We sell aerial filming kits to small production crews and surveyors. They want a ready-to-fly camera quadcopter that one person can carry, launch and repair in the field.

1. Four rotors, with 550 mm between diagonally opposite rotor axes. It must stand, rotors turning, on a launch pad 850 mm square, and be no higher than 370 mm.
2. Flying mass of 2,500 g with battery, without camera or payload.
3. Carry an action camera of 59 x 41 x 21 mm and up to 90 g, stabilised on three axes. It must turn 140 degrees each way, look from 25 degrees up to straight down, and hold the horizon through 35 degrees of bank.
4. Carry up to 600 g of other equipment under the belly, on a plate with four M3 holes, 30 x 26 mm apart.
5. Hover for 0.38 hours (23 minutes) without payload on one 14.8 V battery, which is changed without tools. Full thrust is 21 N a rotor.
6. In flight, the landing gear stays out of the picture whichever way the camera looks.
7. Survive a 3 g landing at full load, level or with half that load on one end of one foot. The parked camera mount must not touch the ground.
8. Give the pilot a forward picture, and lights that tell front from rear.
9. A crashed rotor and its support are exchanged without tools, and can't go back where the rotor would turn the wrong way.
10. Outdoor use in dry weather, 0 to 40 °C.
11. 2,500 a year, at a middle price.
12. We mould, machine, cut sheet and assemble. Outside suppliers cover casting, forging, pressing, printing, composites, rubber and electronics.

## Design

## What the brief turns into

The first mass estimate is 2.87 kg, over the 2.5 kg asked. I size the loads for the heavier figure: 2.87 + 0.60 + 0.09 = 3.56 kg at take-off.

- Hover: 2.87 x 9.81 / 4 = 7.0 N a rotor empty, 8.7 N fully loaded.
- Landing: 3 x 3.56 x 9.81 / 2 = 52.4 N a leg, taken as 53 N, level or on one end of a skid.
- Full thrust: 4 x 21 = 84 N, or 2.4 times the loaded weight.

## Choices that set the layout

| Question | Chosen | Alternative | Why it loses |
|---|---|---|---|
| Propeller | 14 inch | 10 inch | Ideal hover power rises by 14/10, so 23 minutes becomes about 16 |
| | | 15 inch | 381 mm across, but the front rotors stand 380 mm apart |
| Arms | Plug-in, two hand knobs each | Moulded with the body | One broken arm scraps the body |
| Legs | Swing outward and up 75° | Fixed | They stand beside the camera in every side view |
| Leg drive | Lead screw | Direct servo | It must hold 2.3 N m at landing |
| Camera mount | Direct-drive motors | Geared servos | Backlash shows in the picture |

The 14 inch discs leave about 24 mm between the front tips.

## Enough thrust, enough battery

Ideal hover power at 7.0 N on a 356 mm disc is 38 W a rotor, 151 W in all. I budget 310 W, which asks 49% of motor, controller and propeller together. Then 310 W x 0.38 h = 118 Wh. Using 80% of a pack needs 147 Wh, so I take 14.8 V and 10 Ah.

The bought 4008 motors turn 600 rpm/V. Hover takes about 0.14 N m at 4,000 rpm, against 0.3 rated. Full thrust is three times hover, so about 0.42 N m against a peak of 0.45: short bursts only. Four motors at 28 A draw 112 A. The gimbal (3.3 A), video (0.3 A) and two 5 V rails (2 x 15 / 14.8 = 2.0 A) make it 117.6 A, too close to the battery plug's 120 A peak to pass on paper: its heating must be tested.

## Arms that come off but carry thrust

Each arm slides over a moulded spigot 20 mm wide and 16 mm high. A rear rotor at full thrust gives 21 N x 170 mm = 3.6 N m at the joint. The spigot's open section, with 2 mm walls, has about 227 mm³ of section modulus, so it sees 16 MPa. Three pairs of screws hold it over 29 mm. If only the end pairs work, the outer pair carries 21 x (170 + 42) / 29 = 154 N.

Bullet contacts carry power and signal across. A screw head on the spigot and one in the socket pass each other only if both are of one hand. Otherwise they meet 1.7 mm before home and the knobs can't enter.

Diagonal arms share a hand, and length and colour alone wouldn't stop a front arm from going on at the rear, where its blades can touch the next rotor's. So a second key tells front from rear. At each joint the lower shell has a tab 6 mm wide, on one side of the spigot in front and on the other behind. A front arm's end wall is notched only for the front tab, and a rear arm's only for the rear one; on the wrong joint the arm stops 1.8 mm before home.

## Legs that hold without power

The skid stands 44 mm outboard of its hinge, so a level landing turns the leg with 53 x 0.044 = 2.3 N m. At the end of travel the nut moves 17.5 mm per radian, so the screw takes 133 N. An M4 x 0.7 screw has a lead angle of 3.6° and locks itself. A hardened ring passes the thrust into the case, past the gear motor.

Lifting needs 0.13 N m with the leg level: about 55 g of skid at 190 mm and 23 g of tube at 105 mm. The drive is rated at 0.2. The nut travels 16.9 mm, or 24 turns, which takes 6 s at 250 rpm.

On one skid end, 53 N acts 143 mm from the leg. At the T joint's edge the 18 mm skid tube sees 53 x 117.5 / 178 = 35 MPa.

## A steady camera with wires through its axes

The pitch motor, about 70 g, sits 38 mm to one side of the roll axis. The camera, 15 mm to the other side, counterweighs part of it. That leaves 9.81 x (0.07 x 0.038 - 0.09 x 0.015) = 0.013 N m, of the 0.05 rated. Two ball bearings carry each axis on a hollow shaft, through which the leads pass. A lug and a screw stop yaw at 160° each way, so the leads can't wind up. Four silicone balls separate the mount from the body.

## Materials and processes at 2,500 a year

| Pieces | Material | Process | What it asks of the shape |
|---|---|---|---|
| Body shells, lid, mast cap, gimbal box | PC-ABS | Injection moulding | 1.4 to 1.5 mm main walls, draft |
| Lenses | Clear PC | Injection moulding | Open shapes without undercuts |
| Arm halves, spigots, sockets, retract cases, collars, T joints, cradle | PA6-GF30 | Injection moulding | Open saddles and split halves |
| Gimbal arms | A380 aluminium | Die casting | Draft, rounded bends |
| Motor cups | 6061-T6 | Turning | Round seats, drilled holes |
| Trunnions | 7075-T6 | Milling | Open fork and slot |
| Lead screws; nuts | 303 stainless; brass | Turning | Round, with one cross hole |
| Legs, skids | Phenolic laminate tube | Sawing, drilling | Straight lengths |
| Centre and damper plates | Phenolic laminate | Routing | Flat outlines |
| Retract plates; motor covers and clamp bar | 7075-T6; 5052-H32 | Laser cutting, drilling | Flat outlines |
| Skid caps; dampers | EPDM; silicone | Rubber moulding | Must strip off a core |

Rotor motors, propellers, speed controllers, radios, bearings, gear motors and battery are bought.

## Wiring, assembly and repair

The power board sits above the battery. It feeds the four arms, one 5 V supply for the avionics and another for the legs. The gimbal and video feeds are fused. Speed controllers lie in the arms behind vents.

The lower shell is filled first: sockets, nose camera, aerials, spigots, then the centre plate with its electronics. The canopy closes it. Arms, legs and gimbal follow, then battery, lid and propellers. Within the gimbal, the roll and pitch motors' covers go on last, after the leads are through.

The battery slides out at the tail, past a hinged lid, and a strap holds it whatever the lid does. Arms, legs and gimbal unplug. Leads inside the gimbal are soldered, so changing one of its motors is bench work.

## Check against the brief

| Need | Verdict |
|---|---|
| 1. Size | Met: 550 mm diagonal, 744 x 756 mm swept, 330 mm high |
| 2. Mass 2,500 g | Missed: estimated 2,870 g, to be weighed. At 2,500 g hover takes 310 x (2.5 / 2.87)^1.5 = 252 W, so an 8.1 Ah pack, about 170 g lighter, will do; the mouldings and camera mount must lose the other 200 g before release, without thinning the leg seats; a new weight estimate must show that they can |
| 3. Camera travel | Met by layout: 160° each way, 30° up to 90° down, 40° of bank. Steadiness to be tested |
| 4. 600 g payload | M3 pattern met, 30 x 26 mm in the belly; lift rests on the 21 N still to be tested. About 17 minutes' hover fully loaded |
| 5. Hover, thrust, battery change | Battery change met; 0.38 h and 21 N to be tested |
| 6. Clear picture | Missed in part: raised skids lie about 18° or more above the camera's horizon, so a wide lens sees them sideways, and any lens does when tilted up. The rotors leave no room to lift them clear, so release waits for the buyer's answer: may they show there? |
| 7. Landing, ground clearance | Clearance met: 20 mm with the gimbal hanging. Landing to be tested |
| 8. Forward picture, lights | Met: nose camera, red lamps in front, blue behind |
| 9. Arm exchange | Met; each knob needs about 14 turns |
| 10. Dry, 0 to 40 °C | Heat, and hover time with the pack at 0 °C, to be tested; vents rule out rain |
| 11. Price | Not costed: pieces, tools and assembly at 2,500 a year must be priced before release |
| 12. Processes | Met for shaping: we mould, machine and cut sheet; casting, rubber and electronics go outside. Anodising and painting still need a supplier |

The weak spots are these:

- The lower shell round the leg seats is the tightest part in a corner landing, at an estimated 40 MPa of 55.
- The camera's corner passes the yaw arm by only 1 mm, so a larger camera won't fit.
- The gimbal arms' first mode is estimated at 40 Hz, below the 67 Hz of hover, so the rotors pass through it as they speed up. If that shakes the picture in the steadiness test, the arms' 3 mm straps must be stiffened enough to lift the mode well above hover: a little stiffening would only bring it nearer to 67 Hz.
- The arm feeds have no fuses and rely on the pack's own protection. That lets 112 A through, enough to burn one arm's leads. A fuse that blew in flight would bring the craft down, but so would a burnt lead. Before release each feed needs its own fuse on the power board, which carries the motor's 28 A peak but blows before the 16 AWG leads burn. A bench test, with one arm shorted and then with its motor jammed, must confirm it.

The model doesn't yet have any of the changes that these points call for: it still has the 10 Ah pack and the heavier mouldings and camera mount, its raised skids can still show in the picture, and its arm feeds still rely on the pack's own protection.

design.py (build123d, millimetres) builds the pieces and their assembly, and ends with product, the parts list, where each made piece names the folder of its shop programs. Its other words: bodies: what moves as one, the first standing still; joins: how the copies of a body hold; joints: a tree, each at 0 in the pose drawn; stops: copies that meet at the end of a range; loops: pins that close a linkage; couples: gears, screws, belts and cables; followers: pushed along until they touch; cables: drawn only; order: each copy with the way it comes from, and how far; show: about six seconds of the product at work; along: threaded on before the wire is fixed; limbs: a latch, tab or flap that bends as part of its piece; yearly: how many are made in a year; spec: the ratings, loads, sizes and flows of such a product; drives: what moves each axis; tools: tool points with their payload; balances: it walks, flies, swims or balances; tolerances: datums, sizes and fits that matter, by piece. Part 1 of 4:

FILE: design.py
"""Hero 550 camera quadcopter with retracting legs and a three-axis gimbal. The nose points to -x, the left side to -y."""
import functools
import math

from build123d import *


# ---- Layout
SEAM_Z = 235  # where the two body shells meet
MOTOR_X = 194
ARMS = {  # motor's place, length from the joint, angle to +x; along it: first vent and its sweep, screws, air outlets in the keel
    "front": dict(motor=(-MOTOR_X, 190), length=126, angle=117, vents=43, sweep=16, screws=(35, 76, 95), outlets=(9, 20, 44, 60, 69)),
    "rear": dict(motor=(MOTOR_X, 200), length=170, angle=41, vents=47, sweep=-20, screws=(35, 99, 139), outlets=(9, 20, 44, 60, 69, 92, 110)),
}
SIDES = (-1, 1)  # left, right
CORNERS = [(kind, side) for kind in ARMS for side in SIDES]
PROP_POSE = (-34, 39, 41, -38)

# ---- Mouldings in general
DRAFT = 1
LAND, LAND_DRAFT = 4, 3  # upright band on each side of a seam
CREASE_R = 3.5
PILOT, PILOT_DEEP, SCREW_HOLE = 1.7, 5.4, 2.5  # for 2.2 tapping screws
BOSS_D, BOSS_SPIGOT, RIB = 4.6, 0.8, 1.1
POCKET_D, POCKET_BOSS_D, POCKET_FLOOR = 4.8, 7.4, 2
PLAY, GLUE_GAP, PLUG_GRIP = 0.2, 0.1, 0.05

# ---- Body, from the seam
WALL = 1.5
PLAN, PLAN_R = [(-171, 29), (-28, 94), (20, 78), (126, 29)], 8  # nose, shoulder, hip, tail
RIDGE = [(-185, 46), (-145, 51), (-105, 54), (-65, 54), (-25, 49), (15, 39), (55, 27), (95, 14.5), (135, 2.5)]
RIDGE_Y, FLANK_ANGLE, APEX = 34, 37, (-102, 36, 54)
CANOPY_R = dict(ridge=6, cheek=5, nose=3.5, rim=3, blend=5)
BAND = [(-104, 49.5), (-65, 49.5), (-25, 45), (15, 36.5), (55, 25), (95, 13), (135, 1)]  # the sunk middle of the canopy
BAND_NOSE, BAND_Y = (-175, 0), 26.5
STEP_X, STEP_PITCH, STEPS, STEP_H, STEP_Y = 38, 5.5, 10, 1.3, 25  # ribs across the tail
FIN = [(30, -9, 64, 24), (41, -8, 53, 19), (52, -6, 44, 16), (63, -3, 33, 14), (74, 0, 23, 12)]  # height, middle, length, width
FIN_TOP, FIN_SCREW_X = 73.5, 5
FIN_SLOT = (3.4, 7.4)  # passes the satellite receiver's plug
CAP_R, CAP_RIM, CAP_BELOW, CAP_ABOVE, CAP_WALL, CAP_RIM_WALL, CAP_STEP = 28, 10.5, 11.6, 11, 1.4, 2.2, 1.2
HULL_Z, HULL_INSETS, HULL_R = -29, (30, 42, 30), 9
BELLY_Z, TROUGH_Y, TROUGH_DRAFT, TROUGH_R = -49, 30, 2, 3
CHIN_X, CHIN_LEAN, CHIN_R, CHIN_Y, CHIN_CORNER = -169, 6, 22, 23, 25
NOTCH_X, NOTCH_PITCH, NOTCHES, NOTCH = 57, 13, 15, (3, 11, 3.5)  # vents along the trough's edges
TROUGH_SEAM = (-89, 0.6, 0.3)  # a line down each side: place, width, depth
STERN_X, LID_X = (100, 117.8), (66, 86)  # the lid's back and its front edge, at the belly and at the seam
HINGE, HINGE_R, HINGE_LUGS = (66, -55), 3.2, {-1: (21, 4.8), 1: (25, 2.8)}  # y and width of the shell's and of the lid's lugs
HINGE_PIN, HINGE_HOLES = (2, 8), {-1: 2, 1: 2.1}  # its grooved half grips in the shell, its plain half is free in the lid
TONGUE_W, TONGUE_T, TONGUE_Y, TONGUE_SLIT = 5.4, 2.6, (-22, 7), 0.9  # the catch, a spring tongue cut from the tail's sill: width, thickness, root and tip
BARB_Y, BARB_W, BARB_L, BARB_DEEP, BARB_RAMP = 4, 5.6, 4.4, (2.2, 2.6), 1.2
LID_SWING, CATCH_SWING = 200, 6
SILL_X, TAIL_WINDOW = 117.9, (111, 25.5)
TAIL_LENS, LENS_WALL = [(130, 5.6), (111.2, 10.8)], 1.5
ARM_LENS_D, ARM_LENS_FLANGE = 12.5, (14.6, 1.2)
RECESS_W, RECESS_X, RECESS_TOP, CAMERA_SCREW_Z = 18, -153, -9, -24
CAMERA_LEAD_HOLE, CAMERA_LEAD_AT = 2.6, (6, 12)  # for the camera's supply, from its screw
DRAIN_X, DRAIN_D = -45, 4  # the sprue is drilled out, and leaves a drain
SEAT_W, SEAT_Z = 58, -10
SEAT_HOLE, SEAT_HOLE_SIZE = (-46, 40), (14, 8)
PAYLOAD_X, PAYLOAD_HOLES, PAYLOAD_DEEP = 10, (30, 26), 5.7  # blind M3 inserts in the belly, so that no screw reaches the battery
STUBS = {"front": (62, 26), "rear": (84, 37)}  # length into the body, and the crest's height there
STUB_SCREWS, STUB_PILOT = (-13, -25), 7.6
SPIGOT_SCREW = (-42, 13.2)  # a third pair holds each spigot's tail on posts of the lower shell
BODY_SCREWS = [(-162, 25), (-148, 32), (-98, 54), (14, 71), (74, 44)]
SHELL_HOLE, SHELL_PLAY = 2.6, 0.45  # round these screws and their bosses' ends, room for the two shells to shrink unlike

# ---- Inside the body
BATTERY, BATTERY_X, BATTERY_Z, BATTERY_ROOM = (180, 52, 42), 3, -45, 2.4  # the bay takes a pack 2 larger each way
RAIL_Y, RAIL_RAMP, GUIDE_X, GUIDE_RAMP, STOP_H = 7, 8, (-70, -18, 34), (6, 2.2), 16
STRAP, STRAP_EYE, STRAP_LAP = (12, 1), (52, 58), (-38, -10)  # hook and loop: width, thickness; the bar in the belly; where its two tails close
SEAT_RIB = 38  # length of the rib over each inner boss of a leg's seat
DECK_Z, DECK_T, DECK_POSTS, POST_D = 0, 2, [(-76, 38), (-30, 34), (30, 38)], 5.2
DECK = [(-102, 28), (-81, 42), (50, 42), (62, 28)]
DECK_WINDOWS = [(24, 0, 56, 46), *[(x, s * 32.5, length, 11) for x, length in ((-46, 16), (-13.5, 13)) for s in SIDES]]
LEAD_TIE = (57, 14.5)  # where the battery's leads are tied to the centre plate
POWER_PADS = dict(battery=(20, 14.5), front=(-12, 29), rear=(5, 29), pitch=7, battery_pitch=11, outputs=(-22, 9.5))  # where the leads are soldered
BATTERY_LEAD, BATTERY_LEAD_HOLE, ARM_LEAD_HOLE = 4.4, 4, 2  # 10 AWG
POWER_BOARD, POWER_BOARD_X, POWER_HOLES, POWER_STANDOFF = (52, 72, 1.6), 20, (44, 64), 6
PAD = (44, 32, 3)
CONTROLLER_X, RADIO_X, RADIO_Y, VIDEO_X = -34, -80, 15, -111
CONTROLLER, RECEIVER, DATA_LINK, VIDEO, ANTENNA = (45, 32, 15), (38, 22, 12), (40, 24, 9), (26, 22, 8), (25, 25, 7)
AERIAL, AERIAL_AT, VIDEO_AERIAL_X = (38, 10, 0.3), (-116, -37), -135  # flexible aerials: on each wall of the nose, and on its floor
BATTERY_PLUG, BATTERY_PLUG_AT, BATTERY_SOCKET, BATTERY_POLES = (21, 10, 22), (-15, -16), 11, 11  # XT90, upright; its leads leave sideways
NOSE_BALL, NOSE_BALL_AT, NOSE_TILT, NOSE_TAB = 15, (0, 12, 8), 25, 2
LAMP_BOARD, LAMP_HOLES, LAMP_LED_X, TAIL_LAMP, ARM_LAMP_Z = (14, 27, 1), 20, 4.6, (107.5, 1.5), 7.5
LAMP_PAD_X, LAMP_PADS, ARM_LAMPS = -5, {"+5V": -5, "RED": -2.6, "GREEN": 0, "BLUE": 2.6}, {"front": "RED", "rear": "BLUE"}
LEG_SOCKET, LEG_PLUG, LEG_PLUG_IN, LEG_SOCKET_AT, SERVO_PITCH = (10.2, 3.9, 18), (7.8, 2.6, 14), 7, (-11, 43.5, -5.5), 2.54  # three-pin servo connector
GIMBAL_SOCKET, GIMBAL_PLUG, GIMBAL_PLUG_IN, GIMBAL_SOCKET_AT, XT30_PITCH = (10.2, 5.2, 12), (8.4, 3.6, 14), 6, (-11, 35.4, -5.5), 5  # XT30, in the right seat

# ---- Arms, from the joint face at the seam
ARM_WALL = 1.3
ROOT_Y, CREST = 25, {1: (25, 4.5), -1: (-26, 6)}  # half width; height and half width of ridge and keel
NECK, NECK_Y, NECK_CREST = 24, 16, {1: (34, 4), -1: (1.5, 4.5)}
FLARE = [(32, 0), (27, 0.8), (22, 3.3), (17, 7.4)]  # the beam widens into the pod: distance from the motor, added half width
POD_Z, POD_R, POD = 18, 29, {1: (17, 26.2, 1.8), -1: (-18.5, 26.5, 8)}  # seam, radius; each end's height, radius and rounding
WELL_R, WELL_Z, WELL_FLOOR, WELL_HOLE, PHASE_SLOT = 23.6, 30, 2.5, 10, (17.5, 6, 9)
JOINT_GAP = 0.3
SCREW_INSET, SOCKET_SCREW = 8.5, 6
VENTS, VENT_PITCH, VENT, VENT_Y = 5, 7, (2.2, 11), 10.2
OUTLET = (3, 12, 3.5)
ARM_DRAIN_X = 77  # the sprue is drilled out of the keel, and leaves a drain
KNOB_X, KNOB_Z, KNOB_SEAT_D, KNOB_BOSS_D = (7, 19), 27, 8.4, 8.2
KNOB_D, KNOB_H, KNOB_DISH, KNOB_M, KNOB_L, KNOB_THREAD = 8.5, 4.8, 5, 4, 21, 9.5
KNOB_WAIST, KNOB_KEEPER = 3, 4  # backed out 10, its thread stands in a short insert in the arm, which keeps it up and captive
PLUG_Y, PLUG_Z, PLUG_X, PLUG_WALL, PLUG_END, PLUG_CHAMFER, PLUG_LEAD = 10, (-3, 13), (-46, 25.5), 2, 3, 2, 0.8  # the spigot
PLUG_SLOPE, PLUG_EAR = -26, 1  # its roof falls from here to the tail; the top of its ears
KEY_AT, KEY_GAP = (5, 8.5), 2  # a screw's head on the spigot and one in the socket pass each other only if both are of one hand
STUB_TAB, STUB_TAB_Y = (6, 1.8), {"front": 16, "rear": -16}  # a second key tells front from rear: the tab's width and its reach into the arm; its place across
EAR_Y, EAR_W, SOCKET_START, CRADLE_RIBS = 19.4, 6.6, 2.3, (14.5, 23.5)
CONTACT_Z, CONTACT_Y, POWER_CONTACT, SIGNAL_CONTACT = 1.3, 5.4, (3.5, 4.5), (2, 2.8)  # 3.5 and 2 mm bullet contacts: pin, sleeve
CONTACT_COLLAR, CONTACT_FLOAT, SLEEVE_L, PIN_TAIL = (0.4, 0.6), 0.3, 10, 3.5  # collars and lances stand so high and thick; the pins float in their slots
ESC, ESC_X, ESC_RIBS = (42, 9, 22), 67, (52, 83)

# ---- Rotors
MOTOR_D, MOTOR_H, MOTOR_BASE, MOTOR_CIRCLE = 45, 30, 4.5, 25  # 4008 outrunner, four M3 on a 25 circle
MOTOR_BEARING, MOTOR_STACK = (4, 9, 4), (40, 8, 16)  # 684 ball bearing; the stator's diameter, bottom and top
MOTOR_RING, MOTOR_CAP, MOTOR_HUB_D, MOTOR_SHAFT, MOTOR_TUBE = (5.5, 17.5), (42.5, 25.5), 17, 4, (13, 21)
PROP_HOLES, PROP_HUB = 12, (19, 3)  # two M3, 12 apart, round a 4 pilot
BLADE = [  # 14 x 5.5 inch: radius, leading edge (across, up), trailing edge, thickness
    (6, 7, 1.5, -7, 1.5, 2), (13, 7.5, 2, -7.5, 1.3, 2.6), (22, 9, 5.5, -10, 0.3, 2.9), (33, 12, 10.5, -15, -0.6, 2.7), (47, 14, 13.5, -20, -1, 2.4),
    (66, 15, 13, -22, 0.3, 2), (92, 14, 10.5, -21, 2, 1.7), (120, 12, 8, -16, 2.8, 1.4), (146, 9.5, 6.3, -12.5, 2.9, 1.1), (166, 6.5, 5.7, -9.5, 3.6, 0.9),
    (174, 3.5, 6.5, -8, 5.1, 0.8), (178, -1, 7.5, -7, 6.8, 0.6)]
CLAMP_D, CLAMP_T = 19, 2

# ---- Legs; the retract's sizes are from its pivot, y outward
LEG_X, PIVOT_Y, PIVOT_Z, SPLAY, LEG_LENGTH, LEG_SWING = -27, 77.5, 205, 13, 195, 75
LEG_D, LEG_WALL, SKID_D, SKID_WALL, SKID_LENGTH = 24, 1.5, 18, 0.8, 304
COLLAR_AT, COLLAR_H, COLLAR_WALL, COLLAR_TOP, COLLAR_KEY, COLLAR_PAD, COLLAR_BOLT = 22, 22, 1.8, 4.2, 19, (31, 8), 15
COLLAR_HUB, COLLAR_FLOOR, COLLAR_WEB, LEAD_IN = (14, 13), 2, 5.5, 0.6  # round and under the trunnion's socket; two webs back the tube at the bolt
TEE_H, TEE_L, TEE_WALL, TEE_GAP, TEE_BEAD = 43, 51, 1.7, 0.5, (0.8, 2.5)
TEE_PEG, TEE_PEG_AT = 3, 26  # pegs that key the tubes
TEE_SCREWS, TEE_BOSS, TEE_NUT_POCKET = [(16.5, 34), (16.5, 13.5)], (8, 4.3), 1.2
FOOT = [(0, 11.5), (0, 13.5), (2.5, 13.5), (3.5, 11.7), (8, 12), (13, 15), (19, 12.3), (25, 10), (30, 0)]  # skid cap: along, radius
FOOT_DEEP, FOOT_GRIP, FOOT_HOLLOW = 22, 0.6, (6, 20.5, 12.5)  # the bulb is hollow: from, to, radius
PLATE_Z, PLATE_T, PLATE_W, PLATE_Y, PLATE_HOLES = 11, 3.04, 52, (-29, 17.5), [(21, -23.5), (21, -1.5)]
CASE_X, CASE_WALL, FLANGE, FLANGE_HOLES = 8.2, 1.3, (14.2, -26, 10, 3), [(11.3, -22), (11.3, 6)]
CASE = [(-45.9, -9.6), (5, -9.6), (14, 1), (14, 17.8), (-20, 17.8), (-45.9, 17.4)]
CASE_MOUTH, CASE_SCREW, CASE_BOSS_D = (-8, 4.7), (14.3, 7.3), 5  # where the walls end for the trunnion to swing; the screw at the outer end
SCREW_Z, SCREW_M, SCREW_PITCH = 11, 4, 0.7  # lead screw
GEAR_FRONT, GEAR_MOTOR, GEAR_BOX, GEAR_SHAFT, GEAR_TAIL = -19, (12, 10, 24), 9, (3, 2.5, 5), (5, 1.2)  # N20, its shaft ordered short, its tags bent flat
SLEEVE_D, SLEEVE_Y, CHAMBER_Y, CHAMBER_TOP, JOURNAL_D = 8, (-17.2, -13.2), 11.9, 16.4, 3
THRUST_RING = (8, 4, 0.5)  # a landing's thrust passes through it into the case; the gear motor floats 0.45 behind
NUT_D, NUT_W, NUT_PIN_D, NUT_L = 6.5, 6, 2.5, 14
TRUNNION_T, SHANK_W, FORK_GAP, FORK_TIP, FORK_W, FORK_ROOT, CAM, PIVOT_D = 10, 9, 6.4, 15.2, (9.4, 5.6), 9, 5.2, 6
PIVOT_HEAD, PIVOT_PLAY, PIVOT_GRIP, PIVOT_THREAD = (9, 1), 0.03, 0.1, 7  # the pin passes right through the case and ties its cheeks
SWITCH, SWITCH_HOLES, SWITCH_PLUNGER = (12.8, 6.5, 5.8), 6.5, (-1.5, 5.9, 0.75)  # subminiature microswitch; its plunger's place, free height and travel
SWITCH_AT, SWITCH_PRESSED = (-12.45, -1.5), 0.6
LEG_BOARD, LEG_BOARD_AT, LEG_BOARD_HOLE = (23, 12, 1), (-31.3, -1.8), -8
LEG_PADS = {"+5V": (-2, -4.6), "GND": (0, -4.6), "PULSE": (2, -4.6), "M1": (-8, 4.5), "M2": (-10, 4.5)}

# ---- Gimbal
GIMBAL_X, YAW_POSE, PITCH_POSE = -62, -47, -15
MOUNT_Z, MOUNT_BOSS_D, MOUNTS, MOUNT_STANDOFF = -52, 7.5, (60, 26), 10
DAMPERS, DAMPER_D, DAMPER_H, DAMPER_NECK, DAMPER_LIP, DAMPER_WALL = (60, 58), 19, 14, 8.5, (12.5, 2), 1.8
SHEET_T, STRIP_W, TRAY = 2, 15, (40, 46)
BOX, BOX_WALL, BOX_SCREWS, BOX_SPACER = (36, 44, 14), 1.5, (26, 34), 3
GIMBAL_BOARD, BOX_PORTS = (32, 40, 1), [(-7, 1, 4.8, 3.6), (0.6, 1, 8, 3.6), (-4, -1, 7.5, 3.6)]  # ports: x, side, width, height
GIMBAL_PADS = dict(roll=(-13.4, 6), yaw=(-13.4, -8.2), pitch=(2.6, -8.2), encoder=(10.8, -0.5))  # the middle one of each lead's three
BOX_LEAD, BOX_PINHOLE, LEAD_TIE_D = (8, 7.5, 3), (-6, 7, 1.5), 2.4  # holes for the supply and over the pilot lamp: along the wall, up, diameter
CAN_D, STATOR_L, CAN_L, CAN_GAP = 35, 14.5, 27.5, 0.3
CUP_BORE, CUP_DEEP, CUP_CIRCLE, CUP_FLAT, FOOT_AT, LEAD_HOLE, FOOT_HOLE = 26, 11.5, 30.4, 16.3, 8.5, 2.5, 4
BEARING, BEARING_RACE, TUBE_D, TUBE_END, TUBE_LIP, TUBE_STEP = (7, 11, 3), 8.6, 13.5, 23, 9.8, (15.5, 16.4)  # MR117 ball bearing
BEARING_PRESS, BEARING_PRELOAD = 0.01, 0.03  # the spacer between the inner rings is so much shorter than the lip between the outer ones
PRELOAD_BAND = 0.02  # that spacer's length and each end of that lip are held so close
STATOR_D, STACK, COIL, RING_D, AIR_GAP = 26, 6, 1.3, 32, 0.25  # 2606 motor
ROTOR_FACE, ROTOR_SPIGOT, ROTOR_CIRCLE, SHAFT_BORE, SHAFT_PRESS = 3, (10, 1.2), 16, 5.4, 0.03
SHAFT_HEAD, SHAFT_SHOULDER = (9.4, 1.2), (8.4, 0.5)
STOP_LUG, STOP_SCREW, STOP_SWING = (8.1, 2.4), (0, 9), 160  # a lug on the shaft's head meets a screw in the cup, so that no axis winds its wires up
ANGLE_RING, ANGLE_SENSOR, ANGLE_SENSOR_Y = (13, 5.6, 2.5), (8, 3.2, 5.5), -10.3  # the yaw encoder
COVER_T = 1.9
LINKS = {"yaw": (42, 38.2, 22), "roll": (42.5, 17.7, 15)}  # reach, drop and bend of the two arms; the camera's corner swings 1 clear of the yaw arm
LINK_T, LINK_W, LINK_DISC, LINK_FOOT, LINK_SEAM = 3, 15.6, 24, 8, (11, 0.2)  # the foot is stepped in below a seam
LINK_SCREW_Y, LINK_FLOOR, LINK_CHANNEL, LINK_SLOT = 3.6, 2, (2.3, 10.8), (23.5, 4.4)
CRADLE_D, CRADLE_H, CRADLE_WALL, CRADLE_BEAM = 32, 9, 1.6, 14
POST_X, POST, POST_Y, POST_H, BAR_Z = 11, (4.4, 8), 21.6, 57, 42  # the camera's back bears on the posts
CAMERA, BAR_W, BAR_T, BAR_Y, BAR_DRAW = (59, 41, 21), 4.2, 4.76, 22.9, 1  # action camera, 59 x 41 x 21; round it the bar stands 1 off the posts
THUMB_HEAD, THUMB_COLLAR, THUMB_L = (5.5, 2.5), (3.5, 5), 9
SENSOR_BOARD, SENSOR_Z = (10, 20, 1), 5.4
SENSOR_PAD_Y, CAMERA_PADS = 8.6, {"CAMERA": (-3.6, 6.6), "GND": (-3.6, 4.6)}  # the row for the sensor's lead, and the camera socket's pair
CAMERA_SOCKET, CAMERA_SOCKET_AT = (4, 7, 3.4), -100
SLEEVING, SLEEVING_PROUD = 0.4, 0.3  # silicone, so thick, in each hole that a lead passes
SENSOR_LEAD, PHASE_LEAD = 1.4, 1.3  # five wires of 0.5, and three of 0.6
LEAD_SLEEVE, LEAD_SLEEVE_Z = (4.8, 1.4, 4), -2  # stretched over the sensor's lead and pushed into the pitch shaft, it keeps the twist off the solder
TRAY_SLEEVE, TRAY_SLEEVE_Z, TRAY_HOLE, YAW_LEAD_X = (4.7, 3, 4), -3.5, 4.5, -7  # the same for the eleven wires that leave the gimbal board

# ---- Standard parts: head across and high, key; lock nut across flats, its hexagon's and its whole height
BUTTON_HEADS, CAP_HEADS, NUTS = {2.5: (4.7, 1.4, 1.5), 3: (5.7, 1.65, 2), 4: (7.6, 2.2, 2.5)}, {1.6: (3, 1.6, 1.5), 2: (3.8, 2, 1.5)}, {2.5: (5, 2, 2.75), 3: (5.5, 2.4, 4)}
SUNK_HEAD, STANDOFF_AF, STANDOFF_STUD, WASHER = 4.48, 5.5, 6, (9, 4.3, 0.8)
TIE, TIE_HEAD = (2.5, 1), (4.7, 5, 3.6)  # cable tie: width, thickness

UP = (Align.CENTER, Align.CENTER, Align.MIN)
DOWN = (Align.CENTER, Align.CENTER, Align.MAX)
FLIP = Rot(180, 0, 0)


def sin(degrees):
    return math.sin(math.radians(degrees))


def cos(degrees):
    return math.cos(math.radians(degrees))


def tan(degrees):
    return math.tan(math.radians(degrees))


def both_sides(points):
    return [(x, s * y) for x, y in points for s in SIDES]


def grid(size, x=0):
    return [(x + a * size[0] / 2, b * size[1] / 2) for a in SIDES for b in SIDES]


def circle(d, count=4, start=45):
    return [(d / 2 * cos(start + k * 360 / count), d / 2 * sin(start + k * 360 / count)) for k in range(count)]


def between(rows, x):
    """Reads a table of (x, value) at x."""
    (x0, v0), (x1, v1) = next(pair for pair in zip(rows, rows[1:]) if x <= pair[1][0])
    return v0 + (v1 - v0) * (x - x0) / (x1 - x0)


# ---------------------------------------------------------------- features that many pieces share
def facet(a, b, c, inside):
    """The plane through three points, facing away from a point inside the body."""
    a = Vector(a)
    normal = (Vector(b) - a).cross(Vector(c) - a).normalized()
    return Plane(a, z_dir=normal if normal.dot(a - Vector(inside)) > 0 else -normal)


def mirrored(a, b, c, inside):
    return [facet(*[(x, s * y, z) for x, y, z in (a, b, c)], inside) for s in SIDES]


def trim(planes, wall=0):
    for plane in planes:
        split(bisect_by=plane.offset(-wall), keep=Keep.BOTTOM)


def creases(part, ridges=True):
    """The ridges, or the valleys, where two faces meet at an angle."""
    beside = {}
    for face in part.faces():
        for edge in face.edges():
            beside.setdefault(edge, []).append(face)
    found = []
    for edge, faces in beside.items():
        a, b = (face.normal_at(edge @ 0.5) for face in (faces[0], faces[-1]))
        if a.get_angle(b) > 10 and part.is_inside(edge @ 0.5 + (a - b).normalized() * 0.1) != ridges:
            found.append(edge)
    return found


def rod(d, start, end, mode=Mode.ADD):
    """A cylinder or a plain hole along z."""
    with Locations((0, 0, min(start, end))):
        Cylinder(d / 2, abs(end - start), align=UP, mode=mode)


def peg(d, start, end, mode=Mode.ADD, draft=DRAFT * 0.6):
    """A moulded boss or cored hole along z, d across at start and widening toward end."""
    radii = (d / 2, d / 2 + abs(end - start) * tan(draft))
    with Locations((0, 0, min(start, end))):
        Cone(*(radii if end > start else radii[::-1]), abs(end - start), align=UP, mode=mode)


def pad(length, width, start, end, radius=0, mode=Mode.ADD, draft=DRAFT * 0.6):
    """A moulded rib, pad or pocket along z, with these sizes at start and widening toward end."""
    rims = []
    for z, grow in ((start, 0), (end, abs(end - start) * tan(draft))):
        rim = Face.make_rect(length + 2 * grow, width + 2 * grow, Plane.XY.offset(z))
        rims.append((rim.fillet_2d(radius + grow, rim.vertices()) if radius else rim).outer_wire())
    add(Solid.make_loft(rims, ruled=True), mode=mode)


def block(xs, ys, zs, mode=Mode.ADD):
    with Locations((sum(xs) / 2, sum(ys) / 2, sum(zs) / 2)):
        Box(abs(xs[1] - xs[0]), abs(ys[1] - ys[0]), abs(zs[1] - zs[0]), mode=mode)


def outline(points):
    with BuildSketch() as sketch:
        Polygon(*points, align=None)
    return sketch.sketch


def corners(xs, ys):
    return [(xs[0], ys[0]), (xs[1], ys[0]), (xs[1], ys[1]), (xs[0], ys[1])]


def tapered(sketch, depth, mode=Mode.ADD):
    """A moulded body or pocket that rises from a sketch and narrows."""
    extrude(sketch, amount=depth, dir=(0, 0, 1), taper=DRAFT * 0.6, mode=mode)


def turned(profile, mode=Mode.ADD):
    """Revolves an outline of (radius, z) about z."""
    add(Solid.revolve(Face(Wire.make_polygon([(r, 0, z) for r, z in profile])), 360, Axis.Z), mode=mode)


def holes(d, places, start, end):
    with Locations(*places):
        rod(d, start, end, Mode.SUBTRACT)


def countersunk(places, top, bottom):
    """For M2 screws to ISO 10642."""
    with Locations(*places):
        turned([(0, bottom), (1.1, bottom), (1.1, top - SUNK_HEAD / 2 + 1.1), (SUNK_HEAD / 2, top), (0, top)], Mode.SUBTRACT)


def hexagon(af, start, end, mode=Mode.ADD):
    add(Solid.extrude(Face(Wire.make_polygon([(x, y, start) for x, y in circle(af / cos(30), 6, 0)])), (0, 0, end - start)), mode=mode)


# ---------------------------------------------------------------- the skin: wall = 0 gives the outside, wall > 0 what lies that far in
def arm_place(kind, side):
    """An arm's joint face, in the body's coordinates; x runs out along the arm."""
    arm = ARMS[kind]
    return Pos(arm["motor"][0], side * arm["motor"][1]) * Rot(0, 0, side * arm["angle"]) * Pos(-arm["length"], 0)


def row_at(rows, x):
    share = (x - rows[0][0]) / (rows[1][0] - rows[0][0])
    return [a + (b - a) * share for a, b in zip(*rows)]


def arm_rows(kind, half):
    """Along, half width, seam, crest and the crest's half width, at the root and at the neck."""
    return [(0, ROOT_Y, 0, *CREST[half]), (ARMS[kind]["length"] - NECK, NECK_Y, POD_Z, *NECK_CREST[half])]


def rhombus(row, half, wall, wider=0):
    """Half of a beam's section (1 upper, -1 lower), drawn a little past the seam."""
    x, y, seam, crest, flat = row
    y, lean, corner = y + wider - wall, tan(LAND_DRAFT), wall * tan(22.5)
    right = [(y + 6 * lean, seam - half * 6), (y - LAND * lean, seam + half * (LAND - corner)), (flat + wider - corner, crest - half * wall)]
    with BuildSketch(Plane.YZ.offset(x)) as section:
        Polygon(*[*right, *[(-u, v) for u, v in right[::-1]]][::half], align=None)
        fillet([v for v in section.vertices() if half * (v.Y - seam) > 0], CREASE_R - wall)
    return section.sketch


def joint_face(x, way, half):
    return Plane((x, 0, 0), z_dir=(way, 0, half * tan(DRAFT)))


def stubs(half, wall):
    found = []
    for kind, (length, crest) in STUBS.items():
        rows = [arm_rows(kind, half)[0], (-length, ROOT_Y + 1.5, 0, crest if half > 0 else CREST[-1][0], CREST[half][1])]
        with BuildPart() as stub:
            loft([rhombus(row_at(rows, x), half, wall) for x in (wall - length, 2)], ruled=True)
            trim([joint_face(-JOINT_GAP, 1, half)], wall)
        found += [arm_place(kind, s) * stub.part for s in SIDES]
    return found


def plan_prism(half, wall):
    """The body's plan, drafted away from the seam."""
    corners, inside = [(PLAN[0][0], 0), *PLAN, (PLAN[-1][0], 0)], (0, 0, 0)
    with BuildPart() as part:
        Box(400, 300, 130)
        for k, ((x0, y0), (x1, y1)) in enumerate(zip(corners, corners[1:])):
            inward = Vector(y1 - y0, x0 - x1).normalized() * tan(LAND_DRAFT)
            trim(mirrored((x0, y0, 0), (x1, y1, 0), (x0 + inward.X, y0 + inward.Y, half), inside)[:2 if 0 < k < len(PLAN) else 1], wall)
        fillet([e for e in part.edges() if abs((e % 0.5).Z) > 0.9], PLAN_R - wall)
    return part.part


def band(wall):
    """What the sunk band takes out of the canopy."""
    crown = [(x + wall * 0.3 * (k == 0), z - wall * 1.03) for k, (x, z) in enumerate(BAND)]
    nose = (BAND_NOSE[0], BAND_NOSE[1] - wall * 1.22)
    with BuildPart() as part:
        with BuildSketch(Plane.XZ):
            with BuildLine():
                Spline(crown)
                Polyline(crown[-1], (crown[-1][0], 70), (nose[0], 70), nose, crown[0])
            make_face()
        extrude(amount=40, both=True)
        trim(mirrored((0, BAND_Y, 0), (1, BAND_Y, 0), (0, BAND_Y + tan(LAND_DRAFT), 1), (0, 0, 0)), -wall)
    return part.part


def fin(wall):
    with BuildPart() as part:
        for z, x, length, width in FIN:
            with BuildSketch(Plane.XY.offset(z)):
                with Locations((x, 0)):
                    Ellipse(length / 2 - wall * 1.1, width / 2 - wall)
        loft()
        trim([Plane.XY.offset(FIN_TOP)], wall)
    return part.part


@functools.cache
def upper_skin(wall):
    inside, nose, shoulder, foot, outside = (0, 0, 10), PLAN[0], PLAN[1], -6, wall == 0
    with BuildPart() as part:
        for x, z in RIDGE:
            with BuildSketch(Plane.YZ.offset(x)) as section:
                top, y = z - wall * 1.03, RIDGE_Y - wall * tan(FLANK_ANGLE / 2)
                Polygon((-y, top), (-y - 90, top - 90 * tan(FLANK_ANGLE)), (y + 90, top - 90 * tan(FLANK_ANGLE)), (y, top), align=None)
                fillet(section.vertices().group_by(Axis.Y)[-1], CANOPY_R["ridge"] - wall)
        loft()
        trim([Plane((0, 0, foot), z_dir=(0, 0, -1)), Plane((nose[0] - 5, 0, 0), z_dir=(-1, 0, 0))])
        trim(mirrored((*nose, LAND), (*shoulder, LAND), APEX, inside), wall)
        if outside:
            fillet([e for e in creases(part.part) if e.center().Z > foot + 0.1 and nose[0] - 4 < e.center().X < 0 and abs(e.center().Y) > 1], CANOPY_R["cheek"])
        trim([facet((nose[0], -1, LAND), (nose[0], 1, LAND), APEX, inside)], wall)
        if outside:
            fillet([e for e in creases(part.part) if e.center().Z > LAND and e.center().X < 0], CANOPY_R["nose"])
        add(plan_prism(1, wall), mode=Mode.INTERSECT)
        if outside:
            fillet([e for e in creases(part.part) if e.center().Z > foot + 0.1], CANOPY_R["rim"])
        add(band(wall), mode=Mode.SUBTRACT)
        add([*stubs(1, wall), fin(wall)])
        trim([Plane((0, 0, -bool(wall)), z_dir=(0, 0, -1))])
        if outside:
            fillet([e for e in creases(part.part, False) if not BAND_Y - 5 < abs(e.center().Y) < BAND_Y + 4.5], CANOPY_R["blend"])
    return part.part


def trough_y(z):
    return TROUGH_Y + (z - BELLY_Z) * tan(TROUGH_DRAFT)


def slant(xs):
    """A plane across the body that faces the tail, given by its x at the belly and at the seam."""
    return facet((xs[0], -1, BELLY_Z), (xs[0], 1, BELLY_Z), (xs[1], 0, 0), (0, 0, 0))


def trough(wall):
    inside = (0, 0, -20)
    with BuildPart() as part:
        block((-200, 200), (-50, 50), (BELLY_Z + wall, 2))
        trim([facet((CHIN_X, -1, 0), (CHIN_X, 1, 0), (CHIN_X + tan(CHIN_LEAN), 0, -1), inside)], wall)
        fillet(part.edges().filter_by(Axis.Y).group_by(Axis.Z)[0].sort_by(Axis.X)[0], CHIN_R - wall)
        trim(mirrored((0, TROUGH_Y, BELLY_Z), (1, TROUGH_Y, BELLY_Z), (0, trough_y(0), 0), inside), wall)
        trim(mirrored((CHIN_X, CHIN_Y, 0), (CHIN_X + CHIN_CORNER, trough_y(0), 0), (CHIN_X + tan(CHIN_LEAN), CHIN_Y, -1), inside), wall)
        fillet([e for e in creases(part.part) if e.center().Z < 1.9 and e.center().X < 199], TROUGH_R - wall)
    return part.part


def seat(side, wall):
    """The recess in the hull for a leg's retract."""
    inside = (LEG_X, side * 70, SEAT_Z - 5)
    with BuildPart() as part:
        block((LEG_X - 50, LEG_X + 50), (side * 20, side * 120), (SEAT_Z - 30, SEAT_Z + wall))
        for way in SIDES:
            x = LEG_X + way * SEAT_W / 2
            trim([facet((x, 0, SEAT_Z), (x, 1, SEAT_Z), (x + way * tan(LAND_DRAFT), 0, SEAT_Z - 1), inside)], -wall)
    return part.part


def recess(wall):
    """The arched recess in the chin for the forward camera."""
    r = RECESS_W / 2 + wall
    with BuildPart() as part:
        with BuildSketch(Plane.YZ.offset(RECESS_X + 5)) as arch:
            Polygon((-r, RECESS_TOP + wall), (-r - 1, BELLY_Z - 5), (r + 1, BELLY_Z - 5), (r, RECESS_TOP + wall), align=None)
            fillet(arch.vertices().group_by(Axis.Y)[-1], r - 0.5)
        extrude(amount=-30)
        trim([Plane((RECESS_X, 0, CAMERA_SCREW_Z), z_dir=(1, 0, tan(DRAFT)))], -wall)
    return part.part


@functools.cache
def lower_skin(wall):
    inside, nose = (0, 0, -10), PLAN[0][0]
    with BuildPart() as part:
        block((-200, 200), (-130, 130), (HULL_Z + wall, 6))
        for (x0, y0), (x1, y1), inset in zip(PLAN, PLAN[1:], HULL_INSETS):
            inward = Vector(y1 - y0, x0 - x1).normalized() * inset
            trim(mirrored((x0, y0, -LAND), (x1, y1, -LAND), (x0 + inward.X, y0 + inward.Y, HULL_Z), inside), wall)
        trim([facet((nose, -1, -LAND), (nose, 1, -LAND), (nose + 1, 0, -LAND - 1), inside)], wall)
        fillet([e for e in creases(part.part) if e.center().Z < 5.9 and e.center().X < 150 and abs(e.center().Y) < 120], HULL_R - wall)
        add(plan_prism(-1, wall), mode=Mode.INTERSECT)
        add(stubs(-1, wall))
        add([seat(s, wall) for s in SIDES], mode=Mode.SUBTRACT)
        add(trough(wall))
        add(recess(wall), mode=Mode.SUBTRACT)
        trim([slant(STERN_X)], wall)
        trim([Plane.XY.offset(bool(wall))])
    return part.part


def pod(half, wall):
    """Half of a motor pod, about the motor's axis, from the pod's seam."""
    height, r, rounding = POD[half]
    start, end = (POD_R - wall + 0.15, -half * 6), (r - wall, height - half * wall)
    with BuildPart() as part:
        with BuildSketch(Plane.XZ) as section:
            with BuildLine():
                Line(start, (POD_R - wall, 0))
                TangentArc((POD_R - wall, 0), end, tangent=(-0.025, half))
                Polyline(end, (0, end[1]), (0, start[1]), start)
            make_face()
            fillet(section.vertices().sort_by_distance((*end, 0))[0], max(rounding - wall, 1))
        revolve(axis=Axis.Z)
    return part.part


def beside_seam(kind, half, past=0):
    """All that lies on one side of an arm's seam, which rises to the neck and is level round the pod."""
    neck, shift = ARMS[kind]["length"] - NECK, -half * past
    corners = [(-40, -40 * POD_Z / neck + shift), (neck, POD_Z + shift), (neck + 100, POD_Z + shift), (neck + 100, half * 90), (-40, half * 90)]
    with BuildPart() as part:
        with BuildSketch(Plane.XZ):
            Polygon(*corners[::half], align=None)
        extrude(amount=80, both=True)
    return part.part


@functools.cache
def arm_skin(kind, half, wall):
    length, rows = ARMS[kind]["length"], arm_rows(kind, half)
    with BuildPart() as part:
        loft([rhombus(row_at(rows, x), half, wall) for x in (-2, length - FLARE[0][0])], ruled=True)
        loft([rhombus(row_at(rows, length - x), half, wall, wider) for x, wider in FLARE])
        trim([joint_face(0, -1, half)], wall)
        add(Pos(length, 0, POD_Z) * pod(half, wall))
        add(beside_seam(kind, half, 3 * bool(wall)), mode=Mode.INTERSECT)
    return part.part


# ---------------------------------------------------------------- body
def stub_screws():
    """As shell_screws: a spigot's ear lies between the bosses."""
    places = [arm_place(*corner) * Pos(x, s * (ROOT_Y - SCREW_INSET)) for corner in CORNERS for x in STUB_SCREWS for s in SIDES]
    return [(place.position.X, place.position.Y, PLUG_Z[0], PLUG_EAR) for place in places]


def shell_screws():
    """x, y and the heights of the lower and the upper boss."""
    return [(*p, 0, 0) for p in both_sides(BODY_SCREWS)]


def body_screws():
    return shell_screws() + stub_screws()


def spigot_screws():
    return [tuple((arm_place(*corner) * Pos(*p)).position)[:2] for corner in CORNERS for p in both_sides([SPIGOT_SCREW])]


def upper_bosses(screws, reach):
    """Bosses that hang from an upper shell. Where nothing lies between, their ends enter the lower bosses."""
    with BuildPart() as part:
        for x, y, low, high in screws:
            with Locations((x, y)):
                peg(BOSS_D, high - BOSS_SPIGOT * (low == high), high + reach)
    return part.part


def pilot_holes(screws, deep=PILOT_DEEP):
    with BuildPart() as part:
        for x, y, low, high in screws:
            with Locations((x, y)):
                rod(PILOT, high - 2, high + deep - BOSS_SPIGOT * (low == high))
    return part.part


def screw_seat(low, high):
    return low - POCKET_FLOOR - BOSS_SPIGOT * (low == high)


def lower_bosses(screws, reach):
    with BuildPart() as part:
        for x, y, low, high in screws:
            with Locations((x, y)):
                peg(POCKET_BOSS_D, low, low - reach)
    return part.part


def screw_pockets(screws, reach):
    with BuildPart() as part:
        for x, y, low, high in screws:
            with Locations((x, y)):
                peg(POCKET_D, screw_seat(low, high), low - reach)
    return part.part


def screw_holes(screws, hole=SCREW_HOLE, play=PLAY):
    with BuildPart() as part:
        for x, y, low, high in screws:
            with Locations((x, y)):
                rod(hole, low - 4, low + 2)
                if low == high:
                    rod(BOSS_D + play, low - BOSS_SPIGOT, low + 2)
    return part.part


def plug_notch(half):
    """The gate in an end wall through which a spigot passes."""
    with BuildPart() as part:
        pad(7, 2 * PLUG_Y + (PLAY if half > 0 else 2 * PLAY), PLUG_Z[half > 0] + PLAY / 2 * (half > 0), -half * 4, draft=DRAFT)
    return part.part


def stub_tab(kind):
    """On the end of a lower stub, at the seam; only arms of its kind are notched for it."""
    width, reach = STUB_TAB
    with BuildPart() as part:
        with Locations(((reach - 1) / 2, STUB_TAB_Y[kind])):
            pad(reach + 1, width, -WALL, 0)
    return part.part


def tab_notch(kind, half):
    """The room for that tab in an arm's end wall, wider than the spigot's play."""
    (width, reach), gap = STUB_TAB, 2 * PLAY
    with BuildPart() as part:
        with Locations(((reach - 1) / 2, STUB_TAB_Y[kind])):
            pad(reach + 1 + 2 * gap, width + 2 * gap, gap if half > 0 else -WALL - gap, -half)
    return part.part


def stub_notches(half):
    return [arm_place(*corner) * Pos(-1, 0) * plug_notch(half) for corner in CORNERS]


def tail_window():
    with BuildPart() as part:
        with Locations((TAIL_WINDOW[0] + 12, 0)):
            pad(24, 2 * TAIL_WINDOW[1], WALL, 20, draft=DRAFT)
    return part.part


def tail_steps():
    with BuildPart() as part:
        with BuildSketch(Plane.XZ):
            for x in (STEP_X + k * STEP_PITCH for k in range(STEPS)):
                z0, z1 = between(BAND, x), between(BAND, x + STEP_PITCH - 1)
                Polygon((x - 1, z0 - 0.6), (x + STEP_PITCH - 1.2, z1 - 0.6), (x + STEP_PITCH - 1.6, z1 + STEP_H), (x - 1, z0 + 0.1), align=None)
        extrude(amount=STEP_Y, both=True)
    return part.part


def tail_lamp_screws():
    return [(TAIL_LAMP[0], s * LAMP_HOLES / 2, TAIL_LAMP[1] - LAMP_BOARD[2], TAIL_LAMP[1]) for s in SIDES]


def tongue():
    """The catch's spring, thicker than the sill and rooted in a block, and its barb: the lid's rim lifts it as the lid shuts, and its upright face then holds the rim."""
    (root, tip), back, start, end = TONGUE_Y, SILL_X + BARB_L, LENS_WALL + PLAY - TAIL_WINDOW[1], PLAN[-1][0] - PLAY
    inside = (SILL_X, 0, 0)
    with BuildPart() as part:
        with Locations((SILL_X + BARB_L / 2, BARB_Y)):
            pad(BARB_L - 0.1, BARB_W, -BARB_DEEP[1], 0)
        trim([facet((SILL_X, -1, -BARB_DEEP[0]), (SILL_X, 1, -BARB_DEEP[0]), (back - BARB_RAMP, 0, -BARB_DEEP[1]), inside),
              facet((back - BARB_RAMP, -1, -BARB_DEEP[1]), (back - BARB_RAMP, 1, -BARB_DEEP[1]), (back, 0, BARB_RAMP - BARB_DEEP[1]), inside)])
        block((SILL_X, SILL_X + TONGUE_W), (root, tip), (0, TONGUE_T))
        block((SILL_X, end), (start, root), (0, TONGUE_T))
    return part.part


def fin_slot(start, end):
    with BuildPart() as part:
        pad(*FIN_SLOT, end, start, radius=1, draft=DRAFT)
    return part.part


def tongue_slit():
    (root, tip), back = TONGUE_Y, SILL_X + TONGUE_W + TONGUE_SLIT
    with BuildPart() as part:
        block((back - TONGUE_SLIT, back), (root, tip + TONGUE_SLIT), (-1, WALL + 0.1))
        block((SILL_X - 1, back), (tip, tip + TONGUE_SLIT), (-1, WALL + 0.1))
    return part.part


@functools.cache
def make_upper_shell():
    tail, cheek = PLAN[-1][0], TAIL_WINDOW[1] + WALL / 2
    with BuildPart() as bosses:
        add(upper_bosses(body_screws() + tail_lamp_screws(), 40))
        block((SILL_X, tail), (-cheek, cheek), (0, WALL))  # the sill and its two cheeks
        with Locations(*both_sides([((SILL_X + tail) / 2, cheek)])):
            pad(tail - SILL_X, WALL, 0, 10)
        add(upper_skin(WALL * 0.7), mode=Mode.INTERSECT)
    with BuildPart() as shell:
        add([upper_skin(0), tail_steps()])
        add(upper_skin(WALL), mode=Mode.SUBTRACT)
        add(bosses.part)
        add([pilot_holes(shell_screws()), pilot_holes(stub_screws(), STUB_PILOT), pilot_holes(tail_lamp_screws(), PILOT_DEEP + 0.6), tail_window(), tongue_slit(), *stub_notches(1)], mode=Mode.SUBTRACT)
        add(tongue())
        with Locations((-FIN_SCREW_X, 0), (FIN_SCREW_X, 0)):
            rod(SCREW_HOLE, FIN_TOP - WALL - 0.5, FIN_TOP + 1, Mode.SUBTRACT)
        add(fin_slot(FIN_TOP - WALL - 0.5, FIN_TOP + 1), mode=Mode.SUBTRACT)
    return shell.part


def plate_screws():
    return [(LEG_X + a * x, s * (PIVOT_Y + y)) for s in SIDES for x, y in PLATE_HOLES for a in SIDES]


def plate_top():
    return PIVOT_Z + PLATE_Z + PLATE_T - SEAM_Z


def seat_sockets():
    x, y, top = LEG_SOCKET_AT
    return [*[((x, s * y, top), LEG_SOCKET) for s in SIDES], (GIMBAL_SOCKET_AT, GIMBAL_SOCKET)]


@functools.cache
def lower_openings():
    """Screw pockets, vents and holes for inserts and cables: all that is cored from outside."""
    with BuildPart() as part:
        add(screw_pockets(body_screws(), 52))
        with Locations(*both_sides([(NOTCH_X - k * NOTCH_PITCH, TROUGH_Y + 2 - NOTCH[1] / 2) for k in range(NOTCHES)])):
            pad(*NOTCH[:2], BELLY_Z + NOTCH[2], BELLY_Z - 2, draft=2 * DRAFT)
        with Locations(*both_sides([SEAT_HOLE])):
            pad(*SEAT_HOLE_SIZE, SEAT_Z + WALL + 1, SEAT_Z - 1, radius=3, draft=2 * DRAFT)
        with Locations(*plate_screws()):
            rod(4, plate_top() - 1, plate_top() + 6)
        with Locations(*grid(MOUNTS, GIMBAL_X)):
            rod(4, MOUNT_Z - 1, BATTERY_Z + 1)
        with Locations(*grid(PAYLOAD_HOLES, PAYLOAD_X)):
            rod(4, MOUNT_Z - 1, MOUNT_Z + PAYLOAD_DEEP)
        for (x, y, top), size in seat_sockets():
            with Locations((x, y)):
                pad(size[0] + GLUE_GAP, size[1] + GLUE_GAP, top, SEAT_Z - 1)
        with Locations(*[(x, 0) for x in (STRAP_EYE[0] - STRAP[1], STRAP_EYE[1] + STRAP[1])]):
            pad(2 * STRAP[1], STRAP[0] + 0.6, BELLY_Z + WALL, BELLY_Z - 1, draft=DRAFT)
        x, width, deep = TROUGH_SEAM
        with BuildSketch(Plane.YZ.offset(x)):
            for s in SIDES:
                Polygon(*[(s * (trough_y(z) + out), z) for z, out in ((HULL_Z, -deep), (BELLY_Z, -deep), (BELLY_Z, 1), (HULL_Z, 1))][::s], align=None)
        extrude(amount=width)
    return part.part


def belly_mounts():
    return grid(MOUNTS, GIMBAL_X) + grid(PAYLOAD_HOLES, PAYLOAD_X)


def hinge_lug(side, way):
    """A lug of the lid's hinge: way is -1 on the shell, which lies ahead of it, and 1 on the lid."""
    y, width = side * HINGE_LUGS[way][0], HINGE_LUGS[way][1]
    with BuildPart() as part:
        with BuildSketch(Plane.XZ.offset(-y)):
            with Locations(HINGE):
                Circle(HINGE_R)
            edge = LID_X[0] + (way > 0) * PLAY / slant(LID_X).z_dir.X
            with Locations((edge + way * 3, BELLY_Z - 0.15)):
                Rectangle(6, 0.3)
            make_hull()
        extrude(amount=width, both=True)
        with Locations((HINGE[0], y)):
            pad(30, width - 0.1, HINGE[1] - HINGE_R - 1, BELLY_Z + 3, mode=Mode.INTERSECT, draft=0.8)
    return part.part


def battery_guides():
    """Two rails and six wedges, each with a ramp toward the tail."""
    floor, front, y, (ramp, rise) = BELLY_Z + WALL / 2, BATTERY_X - BATTERY[0] / 2, (BATTERY[1] + BATTERY_ROOM) / 2, GUIDE_RAMP
    with BuildPart() as part:
        with Locations(*[((front + LID_X[0]) / 2, s * RAIL_Y) for s in SIDES]):
            pad(LID_X[0] - front, RIB, BATTERY_Z, floor)
        trim([facet((LID_X[0] - RAIL_RAMP, -1, BATTERY_Z), (LID_X[0] - RAIL_RAMP, 1, BATTERY_Z), (LID_X[0], 0, BELLY_Z + WALL + PLAY), (0, 0, floor))])
        for x in GUIDE_X:
            for s in SIDES:
                wedge = [(x - RIB, y), (x, y), (x + ramp, y + rise), (x + ramp, y + 2 * rise), (x - RIB, y + 2 * rise)]
                tapered(Pos(0, 0, floor) * outline([(u, s * v) for u, v in wedge][::s]), HULL_Z - floor)
    return part.part


def seat_ribs():
    """They carry a landing from the bosses of each leg's seat into the hull and the rim; water drains between them."""
    (x, y), rim = PLATE_HOLES[0], PLAN[1][1]
    row = PIVOT_Y + y
    with BuildPart() as part:
        with Locations(*both_sides([(LEG_X + s * x, row) for s in SIDES])):
            pad(SEAT_RIB, RIB, 0, HULL_Z)
        with Locations(*both_sides([(LEG_X + s * x, (row + rim) / 2) for s in SIDES])):
            pad(RIB, rim - row, 0, HULL_Z)
    return part.part

@functools.cache
def make_lower_shell(drilled=True):
    floor, front = BELLY_Z + WALL / 2, BATTERY_X - BATTERY[0] / 2
    with BuildPart() as inner:
        add(lower_bosses(body_screws(), 50))
        with Locations(*both_sides(DECK_POSTS)):
            peg(POST_D, DECK_Z, HULL_Z)
        with Locations(*spigot_screws()):
            peg(POST_D, PLUG_Z[0], HULL_Z)
        add([battery_guides(), seat_ribs()])
        with Locations(*[(front - 3 - PLAY, s * RAIL_Y) for s in SIDES]):
            pad(6, RIB * 1.3, BATTERY_Z + STOP_H, floor)
        with Locations(*belly_mounts()):
            peg(MOUNT_BOSS_D, BATTERY_Z - PLAY, floor)
        for (x, y, top), size in seat_sockets():
            with Locations((x, y)):
                pad(size[0] + 2 * WALL, size[1] + 2 * WALL, top - 0.5, SEAT_Z)
        with Locations((RECESS_X + 3.2, 0)):
            pad(5, BOSS_D, CAMERA_SCREW_Z + 3, floor)
        add(lower_skin(WALL * 0.7), mode=Mode.INTERSECT)
    with BuildPart() as shell:
        add(lower_skin(0))
        with Locations(*plate_screws()):
            peg(7.2, plate_top(), SEAT_Z + 4)
        with Locations(*belly_mounts()):
            peg(MOUNT_BOSS_D, MOUNT_Z, floor)
        add(lower_skin(WALL), mode=Mode.SUBTRACT)
        add(inner.part)
        trim([slant(LID_X)])
        add([hinge_lug(s, -1) for s in SIDES])
        add([arm_place(kind, s) * stub_tab(kind) for kind, s in CORNERS])
        add([lower_openings(), screw_holes(shell_screws(), SHELL_HOLE, SHELL_PLAY), screw_holes(stub_screws()), *stub_notches(-1)], mode=Mode.SUBTRACT)
        with Locations(*both_sides(DECK_POSTS)):
            peg(PILOT - 0.1, DECK_Z - PILOT_DEEP - 2, DECK_Z + 1, Mode.SUBTRACT)
        with Locations(*spigot_screws()):
            peg(PILOT - 0.1, PLUG_Z[0] - PILOT_DEEP - 0.8, 0, Mode.SUBTRACT)
        if drilled:
            with Locations(Plane.XZ * Pos(*HINGE)):
                rod(HINGE_HOLES[-1], -TROUGH_Y, TROUGH_Y, Mode.SUBTRACT)
            with Locations(camera_place()):
                rod(PILOT, -8, 1, Mode.SUBTRACT)
                holes(CAMERA_LEAD_HOLE, [CAMERA_LEAD_AT], -WALL - 1, 1)
            holes(DRAIN_D, [(DRAIN_X, 0)], BELLY_Z - 1, BELLY_Z + WALL + 1)
    return shell.part


def camera_place():
    """On the recess's back wall, at the camera's screw; z points forward."""
    return Plane((RECESS_X, 0, CAMERA_SCREW_Z), x_dir=(0, 1, 0), z_dir=(-1, 0, -tan(DRAFT))).location


@functools.cache
def make_lid(drilled=True):
    with BuildPart() as lid:
        add(lower_skin(0))
        add(lower_skin(WALL), mode=Mode.SUBTRACT)
        split(bisect_by=slant(LID_X).offset(PLAY), keep=Keep.TOP)
        trim([Plane.XY.offset(-PLAY)])
        add([hinge_lug(s, 1) for s in SIDES])
        if drilled:
            with Locations(Plane.XZ * Pos(*HINGE)):
                rod(HINGE_HOLES[1], -TROUGH_Y, TROUGH_Y, Mode.SUBTRACT)
    return lid.part


def tail_lens_body(wall):
    (x1, z1), (x0, z0) = TAIL_LENS
    with BuildPart() as part:
        block((x0 - wall, x1 + 1), (-TAIL_WINDOW[1] - 1, TAIL_WINDOW[1] + 1), (WALL - wall, z0 + 1))
        inside = (x0 + 5, 0, WALL + 1)
        trim([facet((x0, 0, z0), (x1, -1, z1), (x1, 1, z1), inside), Plane((x1, 0, WALL), z_dir=(1, 0, tan(LAND_DRAFT)))], wall)
        trim(mirrored((0, TAIL_WINDOW[1] - 0.05, WALL), (1, TAIL_WINDOW[1] - 0.05, WALL), (0, TAIL_WINDOW[1] - 0.05 - tan(DRAFT), WALL + 1), inside), wall)
        if not wall:
            trim([Plane((x0, 0, WALL), z_dir=(-1, 0, tan(DRAFT)))])
    return part.part


def make_tail_lens():
    with BuildPart() as lens:
        add(tail_lens_body(0))
        add(tail_lens_body(LENS_WALL), mode=Mode.SUBTRACT)
    return lens.part


def lens_shape(half, inset=0, rim_inset=0):
    """The mast cap's upper or lower half, from its rim."""
    depth, flat = ((CAP_ABOVE - inset, CAP_ABOVE - inset - 0.02) if half > 0 else (CAP_BELOW - inset, CAP_RIM - inset))
    with BuildPart() as part:
        with BuildSketch(Plane.XZ):
            Ellipse(CAP_R - rim_inset, depth)
            with Locations((CAP_R / 2, half * flat / 2)):
                Rectangle(CAP_R, flat, mode=Mode.INTERSECT)
        revolve(axis=Axis.Z)
    return part.part


def antenna_z():
    return PILOT_DEEP + 0.8 - CAP_RIM


def make_mast_base():
    with BuildPart() as base:
        add(lens_shape(-1))
        rod(2 * CAP_R - CAP_RIM_WALL, 0, CAP_STEP)  # locates the dome
        add(lens_shape(-1, CAP_WALL, CAP_RIM_WALL), mode=Mode.SUBTRACT)
        rod(2 * (CAP_R - CAP_RIM_WALL), 0, CAP_STEP, Mode.SUBTRACT)
        with Locations((-FIN_SCREW_X, 0), (FIN_SCREW_X, 0)):
            peg(BOSS_D, antenna_z(), 1 - CAP_RIM)
            rod(PILOT, -CAP_RIM, antenna_z(), Mode.SUBTRACT)
        with Locations((0, -8), (0, 8)):
            pad(12, RIB, antenna_z(), 1 - CAP_RIM)
        add(fin_slot(0, -CAP_RIM), mode=Mode.SUBTRACT)
    return base.part


def make_mast_dome():
    with BuildPart() as dome:
        add(lens_shape(1))
        add(lens_shape(1, CAP_WALL, CAP_RIM_WALL), mode=Mode.SUBTRACT)
        rod(2 * CAP_R - CAP_RIM_WALL + 0.1, 0, CAP_STEP + 0.1, Mode.SUBTRACT)
    return dome.part


def deck_holes():
    x, y = LEAD_TIE
    ties = [((x, y + s * (BATTERY_LEAD + TIE[1] / 2)), 3) for s in SIDES]
    return [(p, SCREW_HOLE) for p in both_sides(DECK_POSTS)] + [(p, 3.2) for p in grid(POWER_HOLES, POWER_BOARD_X)] + ties


def make_centre_plate():
    with BuildPart() as plate:
        with BuildSketch() as outline:
            Polygon(*[(x, -y) for x, y in DECK], *DECK[::-1], align=None)
            fillet(outline.vertices(), 4)
            for x, y, length, width in DECK_WINDOWS:
                with Locations((x, y)):
                    RectangleRounded(length, width, 4, mode=Mode.SUBTRACT)
        extrude(amount=DECK_T)
        for place, d in deck_holes():
            with Locations(place):
                rod(d, 0, DECK_T, Mode.SUBTRACT)
    return plate.part


def make_foam_pad():
    with BuildPart() as foam:
        with BuildSketch():
            RectangleRounded(*PAD[:2], 3)
        extrude(amount=PAD[2])
    return foam.part


def make_board(size, places=(), hole=SCREW_HOLE):
    with BuildPart() as board:
        Box(*size, align=UP)
        if places:
            holes(hole, places, 0, size[2])
    return board.part


def lane(kind, side, pole):
    """All four joints have plus on the same side; an arm's pads lie in the order that lets its leads get there uncrossed."""
    return pole * side * (1 if kind == "front" else -1)


def power_pad(kind, side, pole):
    """On the power board: plus is -1, minus is 1."""
    x, y = POWER_PADS[kind]
    if kind == "battery":
        return x, y + pole * POWER_PADS["battery_pitch"] / 2
    return x + lane(kind, side, pole) * POWER_PADS["pitch"] / 2, side * y


def make_power_board():
    with BuildPart() as board:
        add(make_board(POWER_BOARD, grid(POWER_HOLES), 3.2))
        holes(BATTERY_LEAD_HOLE, [power_pad("battery", 0, pole) for pole in SIDES], 0, POWER_BOARD[2])
        holes(ARM_LEAD_HOLE, [power_pad(*corner, pole) for corner in CORNERS for pole in SIDES], 0, POWER_BOARD[2])
    return board.part


def make_lamp_board():
    return make_board(LAMP_BOARD, [(0, s * LAMP_HOLES / 2) for s in SIDES])


# ---------------------------------------------------------------- arms
def arm_screws(kind):
    """As shell_screws: the first pair also holds the socket's ears."""
    rows = [row_at(arm_rows(kind, 1), x) for x in ARMS[kind]["screws"]]
    return [(SOCKET_SCREW, s * (ROOT_Y - SCREW_INSET), PLUG_Z[0], 0) for s in SIDES] + [(x, s * (y - SCREW_INSET), seam, seam) for x, y, seam, *_ in rows for s in SIDES]


def arm_notch(half):
    """The spigot slides in with play beneath it; the knobs then draw it up against the socket's roof."""
    return Pos(1, 0, -PLAY * (half < 0)) * plug_notch(half)


def keel_z(kind, x):
    return row_at(arm_rows(kind, -1), x)[3]


def esc_place(kind):
    seam = row_at(arm_rows(kind, 1), ESC_X)[2]
    return Pos(ESC_X, 0, seam - 1) * Rot(0, -math.degrees(math.atan2(seam, ESC_X)), 0)


@functools.cache
def arm_top_openings(kind):
    """The motor's well, the vents and the holes for the knobs' inserts."""
    arm = ARMS[kind]
    with BuildPart() as part:
        with Locations(*[(x, 0) for x in KNOB_X]):
            rod(KNOB_M + 1, KNOB_Z - KNOB_KEEPER, KNOB_Z + 2)
        with Locations((arm["length"], 0)):
            peg(2 * WELL_R, WELL_Z, WELL_Z + 10, draft=2 * DRAFT)
        for x in (arm["vents"] + k * VENT_PITCH for k in range(VENTS)):
            seam = row_at(arm_rows(kind, 1), x)[2]
            with Locations(*[Pos(x, s * VENT_Y) * Rot(0, 0, -s * arm["sweep"]) for s in SIDES]):
                pad(*VENT, seam + 4, seam + 25, radius=1, draft=DRAFT)
    return part.part
